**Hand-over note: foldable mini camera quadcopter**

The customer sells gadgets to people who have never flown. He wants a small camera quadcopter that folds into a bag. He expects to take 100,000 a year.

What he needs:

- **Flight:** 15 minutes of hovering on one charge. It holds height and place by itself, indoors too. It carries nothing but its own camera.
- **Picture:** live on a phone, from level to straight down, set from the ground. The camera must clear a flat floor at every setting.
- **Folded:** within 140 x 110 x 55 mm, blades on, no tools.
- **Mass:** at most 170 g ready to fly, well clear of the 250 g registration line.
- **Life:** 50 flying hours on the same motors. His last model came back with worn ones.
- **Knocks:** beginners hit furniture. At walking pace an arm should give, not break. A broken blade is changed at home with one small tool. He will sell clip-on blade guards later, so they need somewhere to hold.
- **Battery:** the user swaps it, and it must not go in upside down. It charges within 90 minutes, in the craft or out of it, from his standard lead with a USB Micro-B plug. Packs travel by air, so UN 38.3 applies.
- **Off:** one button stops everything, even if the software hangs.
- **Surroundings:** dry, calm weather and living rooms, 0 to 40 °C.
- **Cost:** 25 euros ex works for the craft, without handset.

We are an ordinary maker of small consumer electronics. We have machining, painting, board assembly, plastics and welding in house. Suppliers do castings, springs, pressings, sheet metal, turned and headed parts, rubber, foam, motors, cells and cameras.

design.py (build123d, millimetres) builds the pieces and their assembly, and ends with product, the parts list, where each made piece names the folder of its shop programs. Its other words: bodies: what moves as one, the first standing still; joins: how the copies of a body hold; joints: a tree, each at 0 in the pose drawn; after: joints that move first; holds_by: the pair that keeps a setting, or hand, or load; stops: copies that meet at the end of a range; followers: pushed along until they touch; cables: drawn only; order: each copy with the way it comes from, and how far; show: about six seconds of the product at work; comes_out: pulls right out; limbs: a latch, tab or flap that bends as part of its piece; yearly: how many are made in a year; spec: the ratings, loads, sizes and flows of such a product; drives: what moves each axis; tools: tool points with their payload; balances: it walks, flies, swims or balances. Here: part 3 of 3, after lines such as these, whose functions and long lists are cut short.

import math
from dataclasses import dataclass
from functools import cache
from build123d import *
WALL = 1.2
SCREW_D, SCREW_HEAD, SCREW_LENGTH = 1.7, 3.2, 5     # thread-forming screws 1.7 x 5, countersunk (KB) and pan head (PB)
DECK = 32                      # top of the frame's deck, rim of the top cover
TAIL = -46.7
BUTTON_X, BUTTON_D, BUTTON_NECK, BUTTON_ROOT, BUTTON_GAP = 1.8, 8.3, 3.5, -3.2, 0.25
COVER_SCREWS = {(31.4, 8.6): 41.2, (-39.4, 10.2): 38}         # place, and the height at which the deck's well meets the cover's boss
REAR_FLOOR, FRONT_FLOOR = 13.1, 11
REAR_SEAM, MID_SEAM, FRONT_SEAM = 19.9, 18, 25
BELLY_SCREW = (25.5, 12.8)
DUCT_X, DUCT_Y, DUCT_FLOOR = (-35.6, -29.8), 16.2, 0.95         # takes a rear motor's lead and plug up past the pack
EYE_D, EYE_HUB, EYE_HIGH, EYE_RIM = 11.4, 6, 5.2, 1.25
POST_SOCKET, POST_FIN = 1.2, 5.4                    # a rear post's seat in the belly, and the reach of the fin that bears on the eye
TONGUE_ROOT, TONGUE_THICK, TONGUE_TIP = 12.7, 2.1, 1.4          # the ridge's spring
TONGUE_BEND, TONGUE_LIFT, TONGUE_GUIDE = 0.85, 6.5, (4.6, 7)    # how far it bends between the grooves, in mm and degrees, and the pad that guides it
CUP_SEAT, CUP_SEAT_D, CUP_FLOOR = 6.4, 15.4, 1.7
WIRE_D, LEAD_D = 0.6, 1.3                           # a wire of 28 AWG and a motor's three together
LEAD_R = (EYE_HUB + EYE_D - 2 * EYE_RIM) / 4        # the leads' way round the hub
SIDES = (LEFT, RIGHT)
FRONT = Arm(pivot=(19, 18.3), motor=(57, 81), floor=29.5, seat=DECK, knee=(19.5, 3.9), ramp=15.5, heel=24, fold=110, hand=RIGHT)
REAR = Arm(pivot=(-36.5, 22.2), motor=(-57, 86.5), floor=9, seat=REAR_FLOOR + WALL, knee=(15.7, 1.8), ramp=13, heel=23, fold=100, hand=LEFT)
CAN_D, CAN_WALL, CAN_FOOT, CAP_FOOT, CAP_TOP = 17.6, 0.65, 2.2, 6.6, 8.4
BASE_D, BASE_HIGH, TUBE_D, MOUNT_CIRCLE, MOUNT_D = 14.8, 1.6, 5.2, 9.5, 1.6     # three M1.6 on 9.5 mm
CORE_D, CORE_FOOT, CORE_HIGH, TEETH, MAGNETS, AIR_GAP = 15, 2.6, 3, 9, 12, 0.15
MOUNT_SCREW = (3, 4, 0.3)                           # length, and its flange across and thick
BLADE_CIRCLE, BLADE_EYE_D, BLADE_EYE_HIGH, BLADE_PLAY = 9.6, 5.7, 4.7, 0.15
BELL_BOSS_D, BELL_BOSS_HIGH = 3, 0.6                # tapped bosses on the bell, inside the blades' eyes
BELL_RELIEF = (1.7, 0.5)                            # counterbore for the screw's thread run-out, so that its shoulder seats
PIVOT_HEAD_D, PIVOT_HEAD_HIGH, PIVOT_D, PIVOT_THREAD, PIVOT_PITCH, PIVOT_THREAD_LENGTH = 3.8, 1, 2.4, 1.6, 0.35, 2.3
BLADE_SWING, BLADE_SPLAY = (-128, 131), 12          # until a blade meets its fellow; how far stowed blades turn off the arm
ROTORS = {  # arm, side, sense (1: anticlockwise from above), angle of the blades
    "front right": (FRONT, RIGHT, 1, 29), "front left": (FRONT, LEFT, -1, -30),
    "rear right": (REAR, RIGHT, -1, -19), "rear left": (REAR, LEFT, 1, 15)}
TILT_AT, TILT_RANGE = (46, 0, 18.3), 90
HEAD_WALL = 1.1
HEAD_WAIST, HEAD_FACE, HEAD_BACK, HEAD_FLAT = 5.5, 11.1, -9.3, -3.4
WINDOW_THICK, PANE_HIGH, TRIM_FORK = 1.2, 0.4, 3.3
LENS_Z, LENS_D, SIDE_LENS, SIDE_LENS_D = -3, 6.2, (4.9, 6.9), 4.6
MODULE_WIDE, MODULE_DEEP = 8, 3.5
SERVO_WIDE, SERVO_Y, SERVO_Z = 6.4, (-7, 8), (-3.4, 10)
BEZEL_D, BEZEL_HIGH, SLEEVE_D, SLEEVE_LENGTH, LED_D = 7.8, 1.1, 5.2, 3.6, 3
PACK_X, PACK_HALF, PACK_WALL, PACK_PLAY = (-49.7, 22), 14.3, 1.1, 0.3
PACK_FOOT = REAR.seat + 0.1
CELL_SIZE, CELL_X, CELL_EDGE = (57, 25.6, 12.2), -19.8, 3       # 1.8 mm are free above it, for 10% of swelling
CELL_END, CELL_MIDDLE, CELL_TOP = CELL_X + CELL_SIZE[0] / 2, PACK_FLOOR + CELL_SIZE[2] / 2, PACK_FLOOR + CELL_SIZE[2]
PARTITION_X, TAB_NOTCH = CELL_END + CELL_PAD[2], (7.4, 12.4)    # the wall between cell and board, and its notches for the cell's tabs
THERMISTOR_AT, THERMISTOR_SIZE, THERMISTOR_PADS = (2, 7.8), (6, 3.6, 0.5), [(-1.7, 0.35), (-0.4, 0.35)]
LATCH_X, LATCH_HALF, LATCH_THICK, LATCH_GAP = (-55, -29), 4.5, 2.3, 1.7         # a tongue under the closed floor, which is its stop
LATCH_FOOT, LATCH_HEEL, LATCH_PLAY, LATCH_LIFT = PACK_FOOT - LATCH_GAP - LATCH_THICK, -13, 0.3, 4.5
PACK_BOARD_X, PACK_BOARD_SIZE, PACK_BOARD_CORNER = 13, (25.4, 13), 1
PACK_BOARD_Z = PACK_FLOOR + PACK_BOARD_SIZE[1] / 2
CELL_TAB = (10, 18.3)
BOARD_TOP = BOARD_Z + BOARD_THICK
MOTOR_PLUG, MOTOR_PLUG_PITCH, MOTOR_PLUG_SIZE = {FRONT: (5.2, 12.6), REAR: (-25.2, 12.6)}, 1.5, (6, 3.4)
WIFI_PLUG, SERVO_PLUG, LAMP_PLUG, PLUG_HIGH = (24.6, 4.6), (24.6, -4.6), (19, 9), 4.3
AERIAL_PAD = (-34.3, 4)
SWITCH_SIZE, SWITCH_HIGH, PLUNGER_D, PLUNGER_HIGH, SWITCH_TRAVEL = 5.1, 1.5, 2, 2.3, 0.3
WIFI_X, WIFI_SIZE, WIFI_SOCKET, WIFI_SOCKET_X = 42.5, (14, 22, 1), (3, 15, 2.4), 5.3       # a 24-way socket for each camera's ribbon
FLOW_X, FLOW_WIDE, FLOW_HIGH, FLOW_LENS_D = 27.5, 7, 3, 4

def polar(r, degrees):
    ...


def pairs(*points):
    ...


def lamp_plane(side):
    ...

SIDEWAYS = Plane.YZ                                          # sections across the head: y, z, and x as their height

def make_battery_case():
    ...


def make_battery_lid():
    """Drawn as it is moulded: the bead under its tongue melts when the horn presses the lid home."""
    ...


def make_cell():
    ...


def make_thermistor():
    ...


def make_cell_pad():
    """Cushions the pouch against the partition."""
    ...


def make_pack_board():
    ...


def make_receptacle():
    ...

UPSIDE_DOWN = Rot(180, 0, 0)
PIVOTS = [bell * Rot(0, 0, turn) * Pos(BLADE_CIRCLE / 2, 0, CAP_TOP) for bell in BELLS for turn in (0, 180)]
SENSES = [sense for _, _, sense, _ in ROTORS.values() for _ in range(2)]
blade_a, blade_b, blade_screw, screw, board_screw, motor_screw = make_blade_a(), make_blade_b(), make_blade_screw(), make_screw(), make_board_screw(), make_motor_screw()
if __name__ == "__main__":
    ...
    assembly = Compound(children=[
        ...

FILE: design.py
        *[Pos(*at, seat - WALL) * UPSIDE_DOWN * screw for place, seat in COVER_SCREWS.items() for at in pairs(place)],  # Cover screw
        *[Pos(*at, z) * UPSIDE_DOWN * screw for place, z in ((BELLY_SCREW, FRONT_SEAM - WALL), (REAR.pivot, REAR_FLOOR - POST_SOCKET)) for at in pairs(place)],  # Belly screw
        Location() * make_battery_case(),  # Battery case-1
        Location() * make_battery_lid(),  # Battery lid-1
        Location() * make_cell(),  # Cell-1
        Location(SIDEWAYS.offset(CELL_END)) * Pos(0, CELL_MIDDLE) * make_cell_pad(),  # Cell pad-1
        Pos(*THERMISTOR_AT, CELL_TOP) * make_thermistor(),  # Thermistor-1
        Location(SIDEWAYS.offset(PACK_BOARD_X)) * Pos(0, PACK_BOARD_Z) * make_pack_board(),  # Pack board-1
        Location() * make_receptacle(),  # Receptacle-1
    ])


# ================================================================ product
def moulded(name, finish, material="ABS"):
    return {name: {"folder": name.lower().replace(" ", "_"), "material": material, "finish": finish}}


def copies(name, first, count=1):
    return [f"{name}-{first + k + 1}" for k in range(count)]


def headings(points):
    return [(points[min(k + 1, len(points) - 1)] - points[max(k - 1, 0)]).normalized() for k in range(len(points))]


def cable(d, finish, *stretches):
    """A lead through points on one body after another."""
    on, points = zip(*((body, Vector(p)) for body, stretch in stretches for p in stretch))
    return {"d": d, "finish": finish, "through": [[body, list(p), list(way)] for body, p, way in zip(on, points, headings(points))]}


def loom(colours, pins, *stretches):
    """Wires that run side by side, then part and drop into their plug on the main board."""
    on, points = zip(*((body, Vector(p)) for body, stretch in stretches for p in stretch))
    wires, r = [], WIRE_D / 2 / math.sin(math.pi / len(pins))
    for k, (colour, end) in enumerate(zip(colours, pins)):
        first = headings(points)[0]
        out, run = first.cross(Vector(0, 1, 1)).rotate(Axis((0, 0, 0), first), 360 * k / len(pins)), []
        for body, p, way in zip(on, points, headings(points)):
            out = (out - way * out.dot(way)).normalized()
            run.append((body, [p + out * r]))
        wires.append(cable(WIRE_D, f"{colour} rubber", *run, ("frame", [Vector(end) + Vector(0, 0, 1.6), end])))
    return wires


def plug_pins(at, count, along=(0, 1)):
    return [(at[0] + along[0] * (k - (count - 1) / 2), at[1] + along[1] * (k - (count - 1) / 2), BOARD_TOP + PLUG_HIGH) for k in range(count)]


def motor_lead(name):
    arm, side, _, _ = ROTORS[name]
    end, neck, r = arm.length, arm.under + 3.1, LEAD_R
    beside = lambda x, by, z: (x, arm.middle(x) - by, z)
    inside = [(end - 3.6, 0, CUP_SEAT + 0.7), (end - 5.7, 0, CUP_SEAT - 1.9), beside(end - 11, 0, 3.4), beside(arm.screws[0][0] + 7, 1.4, 3.4), beside(arm.screws[0][0], 2, 3.4),
              beside(arm.knee[0], 1.2, neck - 0.2), beside(TONGUE_ROOT, 1, neck), beside(7, 0.8, neck), (*polar(r + 0.25, -5), neck), (*polar(r, -35), neck - 0.3),
              (*polar(r, -65), neck - 0.6), (*polar(r, -95), neck - 0.1), (*polar(r, -114), neck + 2.6)]
    x, y = MOTOR_PLUG[arm]
    if arm == FRONT:
        onward = [(14, 17.4, 41.8), (12.6, 14.2, 44), (9, 12.8, 44.6)]
    else:
        middle = sum(DUCT_X) / 2
        onward = [(-32, 20.4, 24.6), (middle, 17.6, 28), (middle, 15.5, 30.2), (middle, 14, 32.5), (middle + 0.3, 13.5, 37), (middle + 1.6, 13, 41), (middle + 4.4, 12.6, 42.8)]
    pins = plug_pins((x, side * y), 3, (MOTOR_PLUG_PITCH, 0))
    return loom(("red", "black", "blue"), pins, (f"{name} arm", [arm.point(side, *p) for p in inside]), ("frame", [(x, side * y, z) for x, y, z in onward]))


def cell_tab(side):
    """A flat tab, 3.5 x 0.2, folded down to its land on the pack board."""
    y, z = side * CELL_TAB[0], CELL_TAB[1]
    way = [(CELL_END, y, CELL_MIDDLE), (PARTITION_X + 1, y, CELL_MIDDLE), (PARTITION_X + 1.8, y, CELL_MIDDLE - 1), (PACK_BOARD_X - 1, y, z + 1), (PACK_BOARD_X, y, z)]
    return cable(0.2, "nickel", ("pack", way))


def thermistor_lead(k):
    x, y, z = THERMISTOR_AT[0] + THERMISTOR_SIZE[0] / 2, THERMISTOR_AT[1] + 0.7 * k + 0.3, CELL_TOP + 0.25
    pad, between = (THERMISTOR_PADS[k][0], PACK_BOARD_Z + THERMISTOR_PADS[k][1]), PACK_BOARD_X - 1.4
    way = [(x, y, z), (CELL_END, y, z), (PARTITION_X + 1, y, z - 1.6 - 0.5 * k), (between, y - 2, pad[1] + 1.6 - 0.5 * k), (between, pad[0] + 1.5, pad[1] + 0.9 - 0.5 * k), (PACK_BOARD_X, *pad)]
    return cable(0.3, "black rubber", ("pack", way))


def in_head(*points):
    return "camera", [Vector(TILT_AT) + Vector(p) for p in points]


def lamp_lead(side):
    plane, (x, y) = lamp_plane(side), LAMP_PLUG
    legs = [plane.from_local_coords((0, 0, -SLEEVE_LENGTH - h)) for h in (4.5, 7)]
    return loom(("red", "black"), plug_pins((x, side * y), 2, (side, 0)), ("frame", [*legs, (36, side * 13, 40.5), (30, side * 12.8, 41.1), (23, side * 9.8, 43.9)]))


GREY, DARK, BLACK = "#6e6f71 plastic", "#4b4c4e plastic", "#2b2b2d plastic"
MOTOR = "brushless outrunner motor 1503, 4300 rpm/V, 3.7 V, 3.5 A, N35H magnets"
SERVO = "micro servo 2 g, 3.7 V, 12 mN m"
SWITCH = "tactile switch 5.1 x 5.1, 1.6 N, 50 mA"
TAPPING = {"bought": "countersunk cross-head tapping screw KB1.7 x 5", "finish": "blackened steel", "material": "steel", "grams": 0.08,
           "threads": [{"male": True, "d": SCREW_D, "pitch": -0.6, "from": [0, 0, -0.85], "to": [0, 0, -SCREW_LENGTH]}]}
NAMES = list(ROTORS)
BLADES = [f"Blade {'A' if sense > 0 else 'B'}-{SENSES[:k + 1].count(sense)}" for k, sense in enumerate(SENSES)]
HEAD = ["Camera front-1", "Camera back-1", "Camera window-1", "Camera trim-1", "Camera module-1", "Servo case-1", *copies("Camera screw", 0, 2)]
PACK = ["Battery case-1", "Battery lid-1", "Cell-1", "Cell pad-1", "Thermistor-1", "Pack board-1", "Receptacle-1"]
UP, DOWN, AHEAD, BEHIND = [0, 0, 1], [0, 0, -1], [1, 0, 0], [-1, 0, 0]


def stator(k):
    return [*copies("Motor base", k), *copies("Motor core", k), *copies("Motor winding", k), *copies("Motor bearing", 2 * k, 2)]


def rotor(k):
    return [*copies("Motor bell", k), *copies("Motor magnets", k), *copies("Motor shaft", k)]


def stowed(name):
    """The joint values at which both blades of a rotor lie side by side, back along the arm."""
    arm, side, sense, angle = ROTORS[name]
    trail = arm.heading(side) + 180 - side * arm.hand * BLADE_SPLAY
    return {f"{name} rotor": round(sense * (trail - 90 - angle)) % 360, f"{name} blade 1": sense * 90, f"{name} blade 2": -sense * 90}


bodies, joints, stops, limbs, followers, drives, arm_groups = {"frame": ["Frame-1"]}, [], [], [], [], [], []
for k, (name, (arm, side, sense, _)) in enumerate(ROTORS.items()):
    shell, cover = f"{name.capitalize()} arm-1", f"{name.capitalize()} arm cover-1"
    flip, seat = side * arm.hand, "Frame-1" if arm == FRONT else "Belly-1"
    first = stowed(name)
    if arm == FRONT:                                         # the rear arm folds first, out of the leg's way
        behind = name.replace("front", "rear")
        first |= stowed(behind) | {f"{behind} fold": REAR.fold}
    bodies[f"{name} arm"] = [shell, cover, *copies("Arm screw", 3 * k, 3), *copies("Motor screw", 3 * k, 3), *stator(k)]
    bodies[f"{name} rotor"] = [*rotor(k), *copies("Blade screw", 2 * k, 2)]
    joints += [{"name": f"{name} fold", "type": "hinge", "on": "frame", "moves": f"{name} arm", "at": arm.point(side, 0, 0, arm.under + EYE_HIGH / 2),
                "axis": [0, 0, -flip], "range": [0, arm.fold], "after": first, "holds_by": [f"{name} detent", seat]},
               {"name": f"{name} rotor", "type": "hinge", "on": f"{name} arm", "moves": f"{name} rotor", "at": arm.point(side, arm.length, 0, CUP_SEAT + CORE_FOOT), "axis": [0, 0, sense]}]
    for n in (2 * k, 2 * k + 1):
        blade = f"{name} blade {n % 2 + 1}"
        bodies[blade] = [BLADES[n]]
        joints.append({"name": blade, "type": "hinge", "on": f"{name} rotor", "moves": blade, "at": list((PIVOTS[n] * Pos(0, 0, 2)).position), "axis": [0, 0, sense],
                       "range": BLADE_SWING, "holds_by": "load"})
        stops += [{"joint": blade, "at": at, "between": [BLADES[n], BLADES[n ^ 1]]} for at in BLADE_SWING]
    stops += [{"joint": f"{name} fold", "at": at, "between": [shell, seat]} for at in (0, arm.fold)]
    limbs.append({"name": f"{name} detent", "of": cover, "box": [[0, -8, arm.under - 1.2], [TONGUE_ROOT - 0.1, 8, arm.under + TONGUE_THICK + 0.5]],
                  "at": arm.point(side, TONGUE_ROOT, arm.middle(TONGUE_ROOT), arm.under + TONGUE_THICK / 2), "axis": [*polar(1, arm.heading(side) + 90), 0], "range": [0, TONGUE_LIFT]})
    followers.append({"joint": f"{name} detent", "between": [f"{name} detent", seat], "toward": -1})
    drives.append({"joint": f"{name} rotor", "by": [f"Motor base-{k + 1}", f"Motor bell-{k + 1}"], "rated": 0.0045, "peak": 0.007, "speed": 74000})
    arm_groups.append({"group": f"{name} arm", "steps": [
        {"put": [shell]}, {"put": stator(k) + rotor(k), "from": UP, "travel": 15}, {"put": copies("Motor screw", 3 * k, 3), "from": DOWN, "travel": 15},
        {"put": [cover], "from": DOWN, "travel": 15}, {"put": copies("Arm screw", 3 * k, 3), "from": DOWN, "travel": 35}]})

product = {
    "name": "Folding mini camera quadcopter",
    "yearly": 100000,
    "pieces": {
        **moulded("Top cover", GREY), **moulded("Frame", "#58595b plastic"), **moulded("Belly", DARK), **moulded("Button", GREY),
        **{piece: how for name in NAMES for part in ("arm", "arm cover") for piece, how in moulded(f"{name.capitalize()} {part}", BLACK, "PC-ABS").items()},
        **moulded("Blade A", "#48494b plastic", "PA6-GF30"), **moulded("Blade B", "#48494b plastic", "PA6-GF30"),
        **moulded("Camera front", BLACK), **moulded("Camera back", BLACK), **moulded("Left cheek", BLACK), **moulded("Right cheek", BLACK),
        **moulded("Camera window", "#16211f plastic", "PC"), **moulded("Camera trim", "#e6eaea paint"),
        **moulded("Lamp bezel", "#1b1b1c plastic"), **moulded("Lamp lens", "#f2f5ff plastic", "PC"),
        **moulded("Battery case", DARK, "ABS V0"), **moulded("Battery lid", DARK, "ABS V0"),
        "Blade screw": {"folder": "blade_screw", "material": "cold-heading steel C10C", "finish": "nickel",
                        "threads": [{"male": True, "d": PIVOT_THREAD, "pitch": PIVOT_PITCH, "from": [0, 0, -PIVOT_PITCH], "to": [0, 0, -PIVOT_THREAD_LENGTH]}]},
        "Battery contact": {"folder": "battery_contact", "material": "brass C260", "finish": "gold"},
        "Main board": {"folder": "main_board", "material": "FR4", "finish": "blue plastic"},
        "Pack board": {"folder": "pack_board", "material": "FR4", "finish": "green plastic"},
        "Motor base": {"bought": MOTOR, "finish": "black paint", "material": "aluminium", "grams": 0.7,
                       "threads": [{"male": False, "d": MOUNT_D, "pitch": 0.35, "from": [*polar(MOUNT_CIRCLE / 2, 120 * k), 0], "to": [*polar(MOUNT_CIRCLE / 2, 120 * k), BASE_HIGH]} for k in range(3)]},
        "Motor core": {"bought": MOTOR, "finish": "blackened steel", "material": "electrical steel M270-35A", "grams": 1.5},
        "Motor winding": {"bought": MOTOR, "finish": "copper", "material": "copper", "grams": 1.3},
        "Motor bearing": {"bought": MOTOR, "finish": "steel", "material": "steel", "grams": 0.12},
        "Motor bell": {"bought": MOTOR, "finish": "#dedbd4 paint", "material": "steel", "grams": 1.7,
                       "threads": [{"male": False, "d": PIVOT_THREAD, "pitch": PIVOT_PITCH, "from": [x, 0, CAP_TOP + BELL_BOSS_HIGH - BELL_RELIEF[1]], "to": [x, 0, CAP_FOOT]} for x in (BLADE_CIRCLE / 2, -BLADE_CIRCLE / 2)]},
        "Motor magnets": {"bought": MOTOR, "finish": "nickel", "material": "neodymium", "grams": 0.8},
        "Motor shaft": {"bought": MOTOR, "finish": "steel", "material": "steel", "grams": 0.15},
        "Servo case": {"bought": SERVO, "finish": "black plastic", "material": "plastic", "grams": 1.9},
        "Servo output": {"bought": SERVO, "finish": "white plastic", "material": "acetal (POM)", "grams": 0.1},
        "Camera module": {"bought": "wide-angle camera module 8 x 8 with 6 mm ribbon and 24-way tail, 3.3 V 0.3 W", "finish": "#4d5a58 plastic", "material": "plastic", "grams": 0.8},
        "Flow camera": {"bought": "optical-flow camera module 7 x 7 with 6 mm ribbon and 24-way tail, 3.3 V 0.1 W", "finish": "black plastic", "material": "plastic", "grams": 0.4},
        "Video module": {"bought": "2.4 GHz Wi-Fi video module with aerial, 3.7 V 1 W", "finish": "green plastic", "material": "FR4", "grams": 2},
        "Switch body": {"bought": SWITCH, "finish": "steel", "material": "plastic", "grams": 0.1},
        "Switch plunger": {"bought": SWITCH, "finish": "black plastic", "material": "plastic", "grams": 0.02},
        "Barometer": {"bought": "BMP280 pressure sensor 3.3 V", "finish": "steel", "material": "steel", "grams": 0.02},
        "Barometer foam": {"folder": "barometer_foam", "material": "foam", "finish": "black foam"},
        "LED": {"bought": "LED 3", "finish": "clear"},
        "Cell": {"bought": "lithium polymer pouch cell 57 x 25.6 x 12.2, 3.7 V 2000 mAh 10 C", "finish": "aluminium", "material": "lithium polymer", "grams": 38},
        "Cell pad": {"folder": "cell_pad", "material": "foam", "finish": "black foam"},
        "Thermistor": {"bought": "NTC film thermistor 100k with leads", "finish": "orange plastic", "material": "plastic", "grams": 0.05},
        "Receptacle": {"bought": "battery blade receptacle, 2 poles, 5 mm pitch, 20 A", "finish": "black plastic", "material": "PA6", "grams": 1},
        "Arm screw": TAPPING, "Camera screw": TAPPING, "Cheek screw": TAPPING, "Cover screw": TAPPING, "Belly screw": TAPPING,
        "Board screw": {**TAPPING, "bought": "pan cross-head tapping screw PB1.7 x 5", "grams": 0.11},
        "Motor screw": {"bought": "washer-head cross-head screw PWM1.6 x 3 with nylon patch", "finish": "blackened steel", "material": "steel", "grams": 0.11,
                        "threads": [{"male": True, "d": MOUNT_D, "pitch": 0.35, "from": [0, 0, -0.5], "to": [0, 0, -MOUNT_SCREW[0]]}]},
    },
    "bodies": {**bodies, "camera": HEAD, "pack": PACK, "button": ["Switch plunger-1", "Button-1"]},
    "joins": [
        ["Camera window-1", "Camera front-1", "glue"], ["Camera trim-1", "Camera window-1", "glue"], ["Camera module-1", "Camera front-1", "glue"],
        *[[f"{part}-{n}", holder.format(n), "glue"] for n in (1, 2) for part, holder in (("Lamp bezel", "Frame-1"), ("Lamp lens", "Lamp bezel-{}"), ("LED", "Lamp bezel-{}"))],
        *[[part, "Main board-1", "solder"] for part in ("Battery contact-1", "Battery contact-2", "Switch body-1", "Barometer-1")],
        ["Receptacle-1", "Pack board-1", "solder"], ["Button-1", "Switch plunger-1", "rests"], ["Flow camera-1", "Belly-1", "glue"],
        ["Servo output-1", "Right cheek-1", "press"],
        # these five are stuck with double-sided tape
        ["Barometer foam-1", "Main board-1", "glue"], ["Video module-1", "Frame-1", "glue"], ["Cell-1", "Battery case-1", "glue"], ["Cell pad-1", "Cell-1", "glue"],
        ["Thermistor-1", "Cell-1", "glue"],
        ["Battery lid-1", "Battery case-1", "weld"]],      # by ultrasound
    "joints": joints + [
        {"name": "camera tilt", "type": "hinge", "on": "frame", "moves": "camera", "at": TILT_AT, "axis": [0, 1, 0], "range": [0, TILT_RANGE]},
        {"name": "pack", "type": "slide", "on": "frame", "moves": "pack", "at": [CELL_X, 0, PACK_FOOT], "axis": BEHIND, "range": [0, PACK_X[1] - TAIL + 2],
         "comes_out": True, "after": {"latch": LATCH_LIFT}, "holds_by": ["latch", "Belly-1"]},
        {"name": "button", "type": "slide", "on": "frame", "moves": "button", "at": [BUTTON_X, 0, BOARD_TOP + SWITCH_HIGH], "axis": DOWN, "range": [0, SWITCH_TRAVEL]}],
    "stops": stops + [{"joint": "pack", "at": 0, "between": ["Battery case-1", "Belly-1"]}],
    "limbs": limbs + [
        {"name": "latch", "of": "Battery case-1", "box": [[LATCH_X[0] - 0.4, -LATCH_HALF - 0.3, LATCH_FOOT - 4], [LATCH_X[1] - 0.2, LATCH_HALF + 0.3, PACK_FOOT - LATCH_GAP + 0.5]],
         "at": [LATCH_X[1], 0, LATCH_FOOT + LATCH_THICK / 2], "axis": [0, 1, 0], "range": [0, LATCH_LIFT]}],
    "followers": followers,
    "drives": drives + [{"joint": "camera tilt", "by": ["Servo output-1", "Servo case-1"], "rated": 0.006, "peak": 0.012, "speed": 60}],
    "tools": [{"on": "Camera module-1", "at": [TILT_AT[0] + HEAD_FACE + WINDOW_THICK, 0, TILT_AT[2] + LENS_Z], "payload_kg": 0}],
    "balances": True,

    # Supply: the cell gives 3.7 V, 5 A hovering and 14 A at top speed, through the pack board's 20 A fuse and guard and two brass blades to the main board.
    # A throttle punch could draw 32 A for 0.1 s; the speed controllers ramp their duty, and the guard opens only at 65 A cold and 46 A hot.
    # USB charges the cell with 2 A in about an hour, in the craft or out of it; the charger reads the thermistor on the pouch by two wires.
    # Rails: VBAT 3.7 V 14 A (speed controllers); VSW 3.7 V 0.8 A (servo, video module, lamps), switched by the processor; 3.3 V 0.1 A (processor, radio, sensors).
    # Each motor (3.5 A): three half-bridges and a sensorless controller on the main board, by three wires through its arm to a keyed 3.5 A plug, J11 to J14; no encoder or brake.
    # Servo: three wires to plug J6. Video module: four wires to plug J5; each camera has a 6 mm ribbon to a socket on it. Lamps: two wires each to plugs J7 and J8.
    # Stop: the button toggles a latch that works the main switch in the battery's plus and the regulator; it cuts the drives and every rail, without the processor.
    # A watchdog on the main board trips the same latch when the flight loop misses its pulses for 0.1 s; the first pulse arms it.
    "cables": [
        *[wire for name in NAMES for wire in motor_lead(name)],
        *loom(("orange", "brown", "red"), plug_pins(SERVO_PLUG, 3), in_head((-SERVO_WIDE / 2, -4.2, 0), (-7, -4.2, 0), (-10, -4.2, 0.2)),
              ("frame", [(29.5, -4.2, 18.3), (25.8, -4.2, 20.9), (26, -4.2, 25.5), (30, -4.2, 29.1), (31, -4.2, 34.5), (30.4, -4.2, 41.5), (27.4, -4.4, 44.1)])),
        cable(0.3, "orange plastic", in_head((HEAD_FACE - HEAD_WALL - MODULE_DEEP, 0, -4), (3, 0, -5.2), (-3, 0, -5), (-6, 0, -1.6), (-9.5, 0, 0)),
              ("frame", [(29.5, 0, 18.1), (25.8, 0, 20.9), (26.2, 0, 25.3), (30.8, 0, 28.7), (32.2, 0, 32.5), (33.6, 0, 34.2), (WIFI_X - WIFI_SOCKET_X - WIFI_SOCKET[0] / 2, 0, DECK + 2.2)])),
        cable(0.3, "orange plastic", ("frame", [(FLOW_X - 3, 0, FRONT_FLOOR + WALL + FLOW_HIGH), (24.4, 0, 20), (24.8, 0, 26), (27.6, 0, 30), (30.4, 0, 34), (30.6, 0, 41), (33.6, 0, 44),
                                                (38.5, 0, 43.4), (39.5, 0, 41), (36, 0, 40.4), (35, 0, 38.6), (38, 0, 37.4), (43, 0, 39.6), (47, 0, 39.4), (WIFI_X + WIFI_SOCKET_X, 0, DECK + 3.4)])),
        *loom(("red", "black", "white", "yellow"), plug_pins(WIFI_PLUG, 4), ("frame", [(WIFI_X - 3, 9.4, DECK + WIFI_SIZE[2]), (39, 8.4, 37), (36.6, 5, 41), (32.5, 4.4, 43.5), (27.5, 4.6, 44.3)])),
        *[wire for side in SIDES for wire in lamp_lead(side)],
        cable(0.7, "white rubber", ("frame", [(*AERIAL_PAD, BOARD_TOP), (AERIAL_PAD[0], AERIAL_PAD[1] - 0.5, 39), (-35, -1, 40.5), (-33.5, -7, 40.5), (-29, -8, 41.9), (-16, -6, 42.5)])),   # radio aerial
        *[cell_tab(side) for side in SIDES], thermistor_lead(0), thermistor_lead(1),
    ],
    # The blade screws go in with a drop of thread lock, and the arms' eyes and grooves with silicone grease, which is safe on PC-ABS; neither is a piece
    # The motor screws take 0.04 N m and no liquid lock. A motor's crimped leads go through its arm before their plug's housing is pushed on.
    # The cell's tabs and the thermistor's leads are soldered to the pack board on the bench, and cell and board go into the case together.
    # The frame lies on its back for camera, rear arms and belly. The leads go through the deck in the open; the flow camera's long ribbon is drawn up as the belly closes.
    "order": [
        *arm_groups,
        {"group": "camera", "steps": [
            {"put": ["Camera front-1"]}, {"put": ["Camera module-1"], "from": BEHIND, "travel": 20}, {"put": ["Servo case-1", "Servo output-1"], "from": BEHIND, "travel": 15},
            {"put": ["Camera back-1"], "from": BEHIND, "travel": 15}, {"put": copies("Camera screw", 0, 2), "from": BEHIND, "travel": 20},
            {"put": ["Camera window-1"], "from": AHEAD, "travel": 10}, {"put": ["Camera trim-1"], "from": AHEAD, "travel": 10},
            {"put": ["Left cheek-1"], "from": [0, 1, 0], "travel": 15}, {"put": ["Right cheek-1"], "from": [0, -1, 0], "travel": 15}]},
        {"group": "belly", "steps": [{"put": ["Belly-1"]}, {"put": ["Flow camera-1"], "from": UP, "travel": 20}]},
        {"group": "board", "steps": [
            {"put": ["Main board-1"]}, {"put": ["Switch body-1", "Switch plunger-1"], "from": UP, "travel": 10}, {"put": ["Barometer-1"], "from": UP, "travel": 10},
            {"put": copies("Battery contact", 0, 2), "from": DOWN, "travel": 10}, {"put": ["Barometer foam-1"], "from": UP, "travel": 10}]},
        {"group": "pack board", "steps": [{"put": ["Pack board-1"]}, {"put": ["Receptacle-1"], "from": AHEAD, "travel": 10}]},
        {"group": "cell", "steps": [{"put": ["Cell-1"]}, {"put": ["Cell pad-1"], "from": AHEAD, "travel": 10}, {"put": ["Thermistor-1"], "from": UP, "travel": 10}]},
        {"group": "pack", "steps": [{"put": ["Battery case-1"]}, {"put": ["@cell", "@pack board"], "from": UP, "travel": 20}, {"put": ["Battery lid-1"], "from": UP, "travel": 10}]},
        *[{"group": f"lamp {n}", "steps": [{"put": [f"Lamp bezel-{n}"]}, {"put": [f"Lamp lens-{n}"], "from": list(lamp_plane(side).z_dir), "travel": 8},
                                           {"put": [f"LED-{n}"], "from": list(-lamp_plane(side).z_dir), "travel": 10}]} for n, side in enumerate(SIDES, 1)],
        {"put": ["Frame-1"]},
        *[{"put": [f"@lamp {n}"], "from": list(lamp_plane(side).z_dir), "travel": 20} for n, side in enumerate(SIDES, 1)],
        {"put": ["Video module-1"], "from": UP, "travel": 15},
        {"put": ["@camera"], "from": DOWN, "travel": 30}, {"put": copies("Cheek screw", 0, 2), "from": DOWN, "travel": 30},
        {"put": ["@rear right arm"], "from": DOWN, "travel": 30}, {"put": ["@rear left arm"], "from": DOWN, "travel": 30},
        {"put": ["@belly"], "from": DOWN, "travel": 30}, {"put": copies("Belly screw", 0, 4), "from": DOWN, "travel": 30},
        {"put": ["@board"], "from": UP, "travel": 20}, {"put": copies("Board screw", 0, 4), "from": UP, "travel": 15},
        {"put": ["@front right arm"], "from": UP, "travel": 45}, {"put": ["@front left arm"], "from": UP, "travel": 45},
        {"put": ["Button-1"], "from": UP, "travel": 10}, {"put": ["Top cover-1"], "from": UP, "travel": 20}, {"put": copies("Cover screw", 0, 4), "from": DOWN, "travel": 40},
        {"put": BLADES, "from": UP, "travel": 30}, {"put": copies("Blade screw", 0, 8), "from": UP, "travel": 30},
        {"put": ["@pack"], "from": BEHIND, "travel": 75}],
    "show": [
        {"move": {joint: value for name in NAMES for joint, value in stowed(name).items()}, "seconds": 0.6},
        {"move": {"rear right fold": REAR.fold, "rear left fold": REAR.fold}, "seconds": 0.7},
        {"move": {"front right fold": FRONT.fold, "front left fold": FRONT.fold}, "seconds": 0.7},
        {"move": {"front right fold": 0, "front left fold": 0}, "seconds": 0.7},
        {"move": {"rear right fold": 0, "rear left fold": 0}, "seconds": 0.7},
        {"move": {"button": SWITCH_TRAVEL}, "seconds": 0.2}, {"move": {"button": 0}, "light": True, "seconds": 0.2},
        {"move": {joint: 360 if joint.endswith("rotor") else 0 for name in NAMES for joint in stowed(name)}, "seconds": 0.6},
        {"move": {**{f"{name} rotor": 1440 for name in NAMES}, "camera tilt": TILT_RANGE}, "seconds": 1.2, "steady": True},
        {"move": {**{f"{name} rotor": 2520 for name in NAMES}, "camera tilt": 0}, "seconds": 1.2, "steady": True}],
    "spec": {"grams": 139,
             "volts": 3.7, "watts": 18, "run_hours": 0.25},      # hovering, at 8,200 rpm; full throttle lifts 1.8 to 2.2 times its weight
}
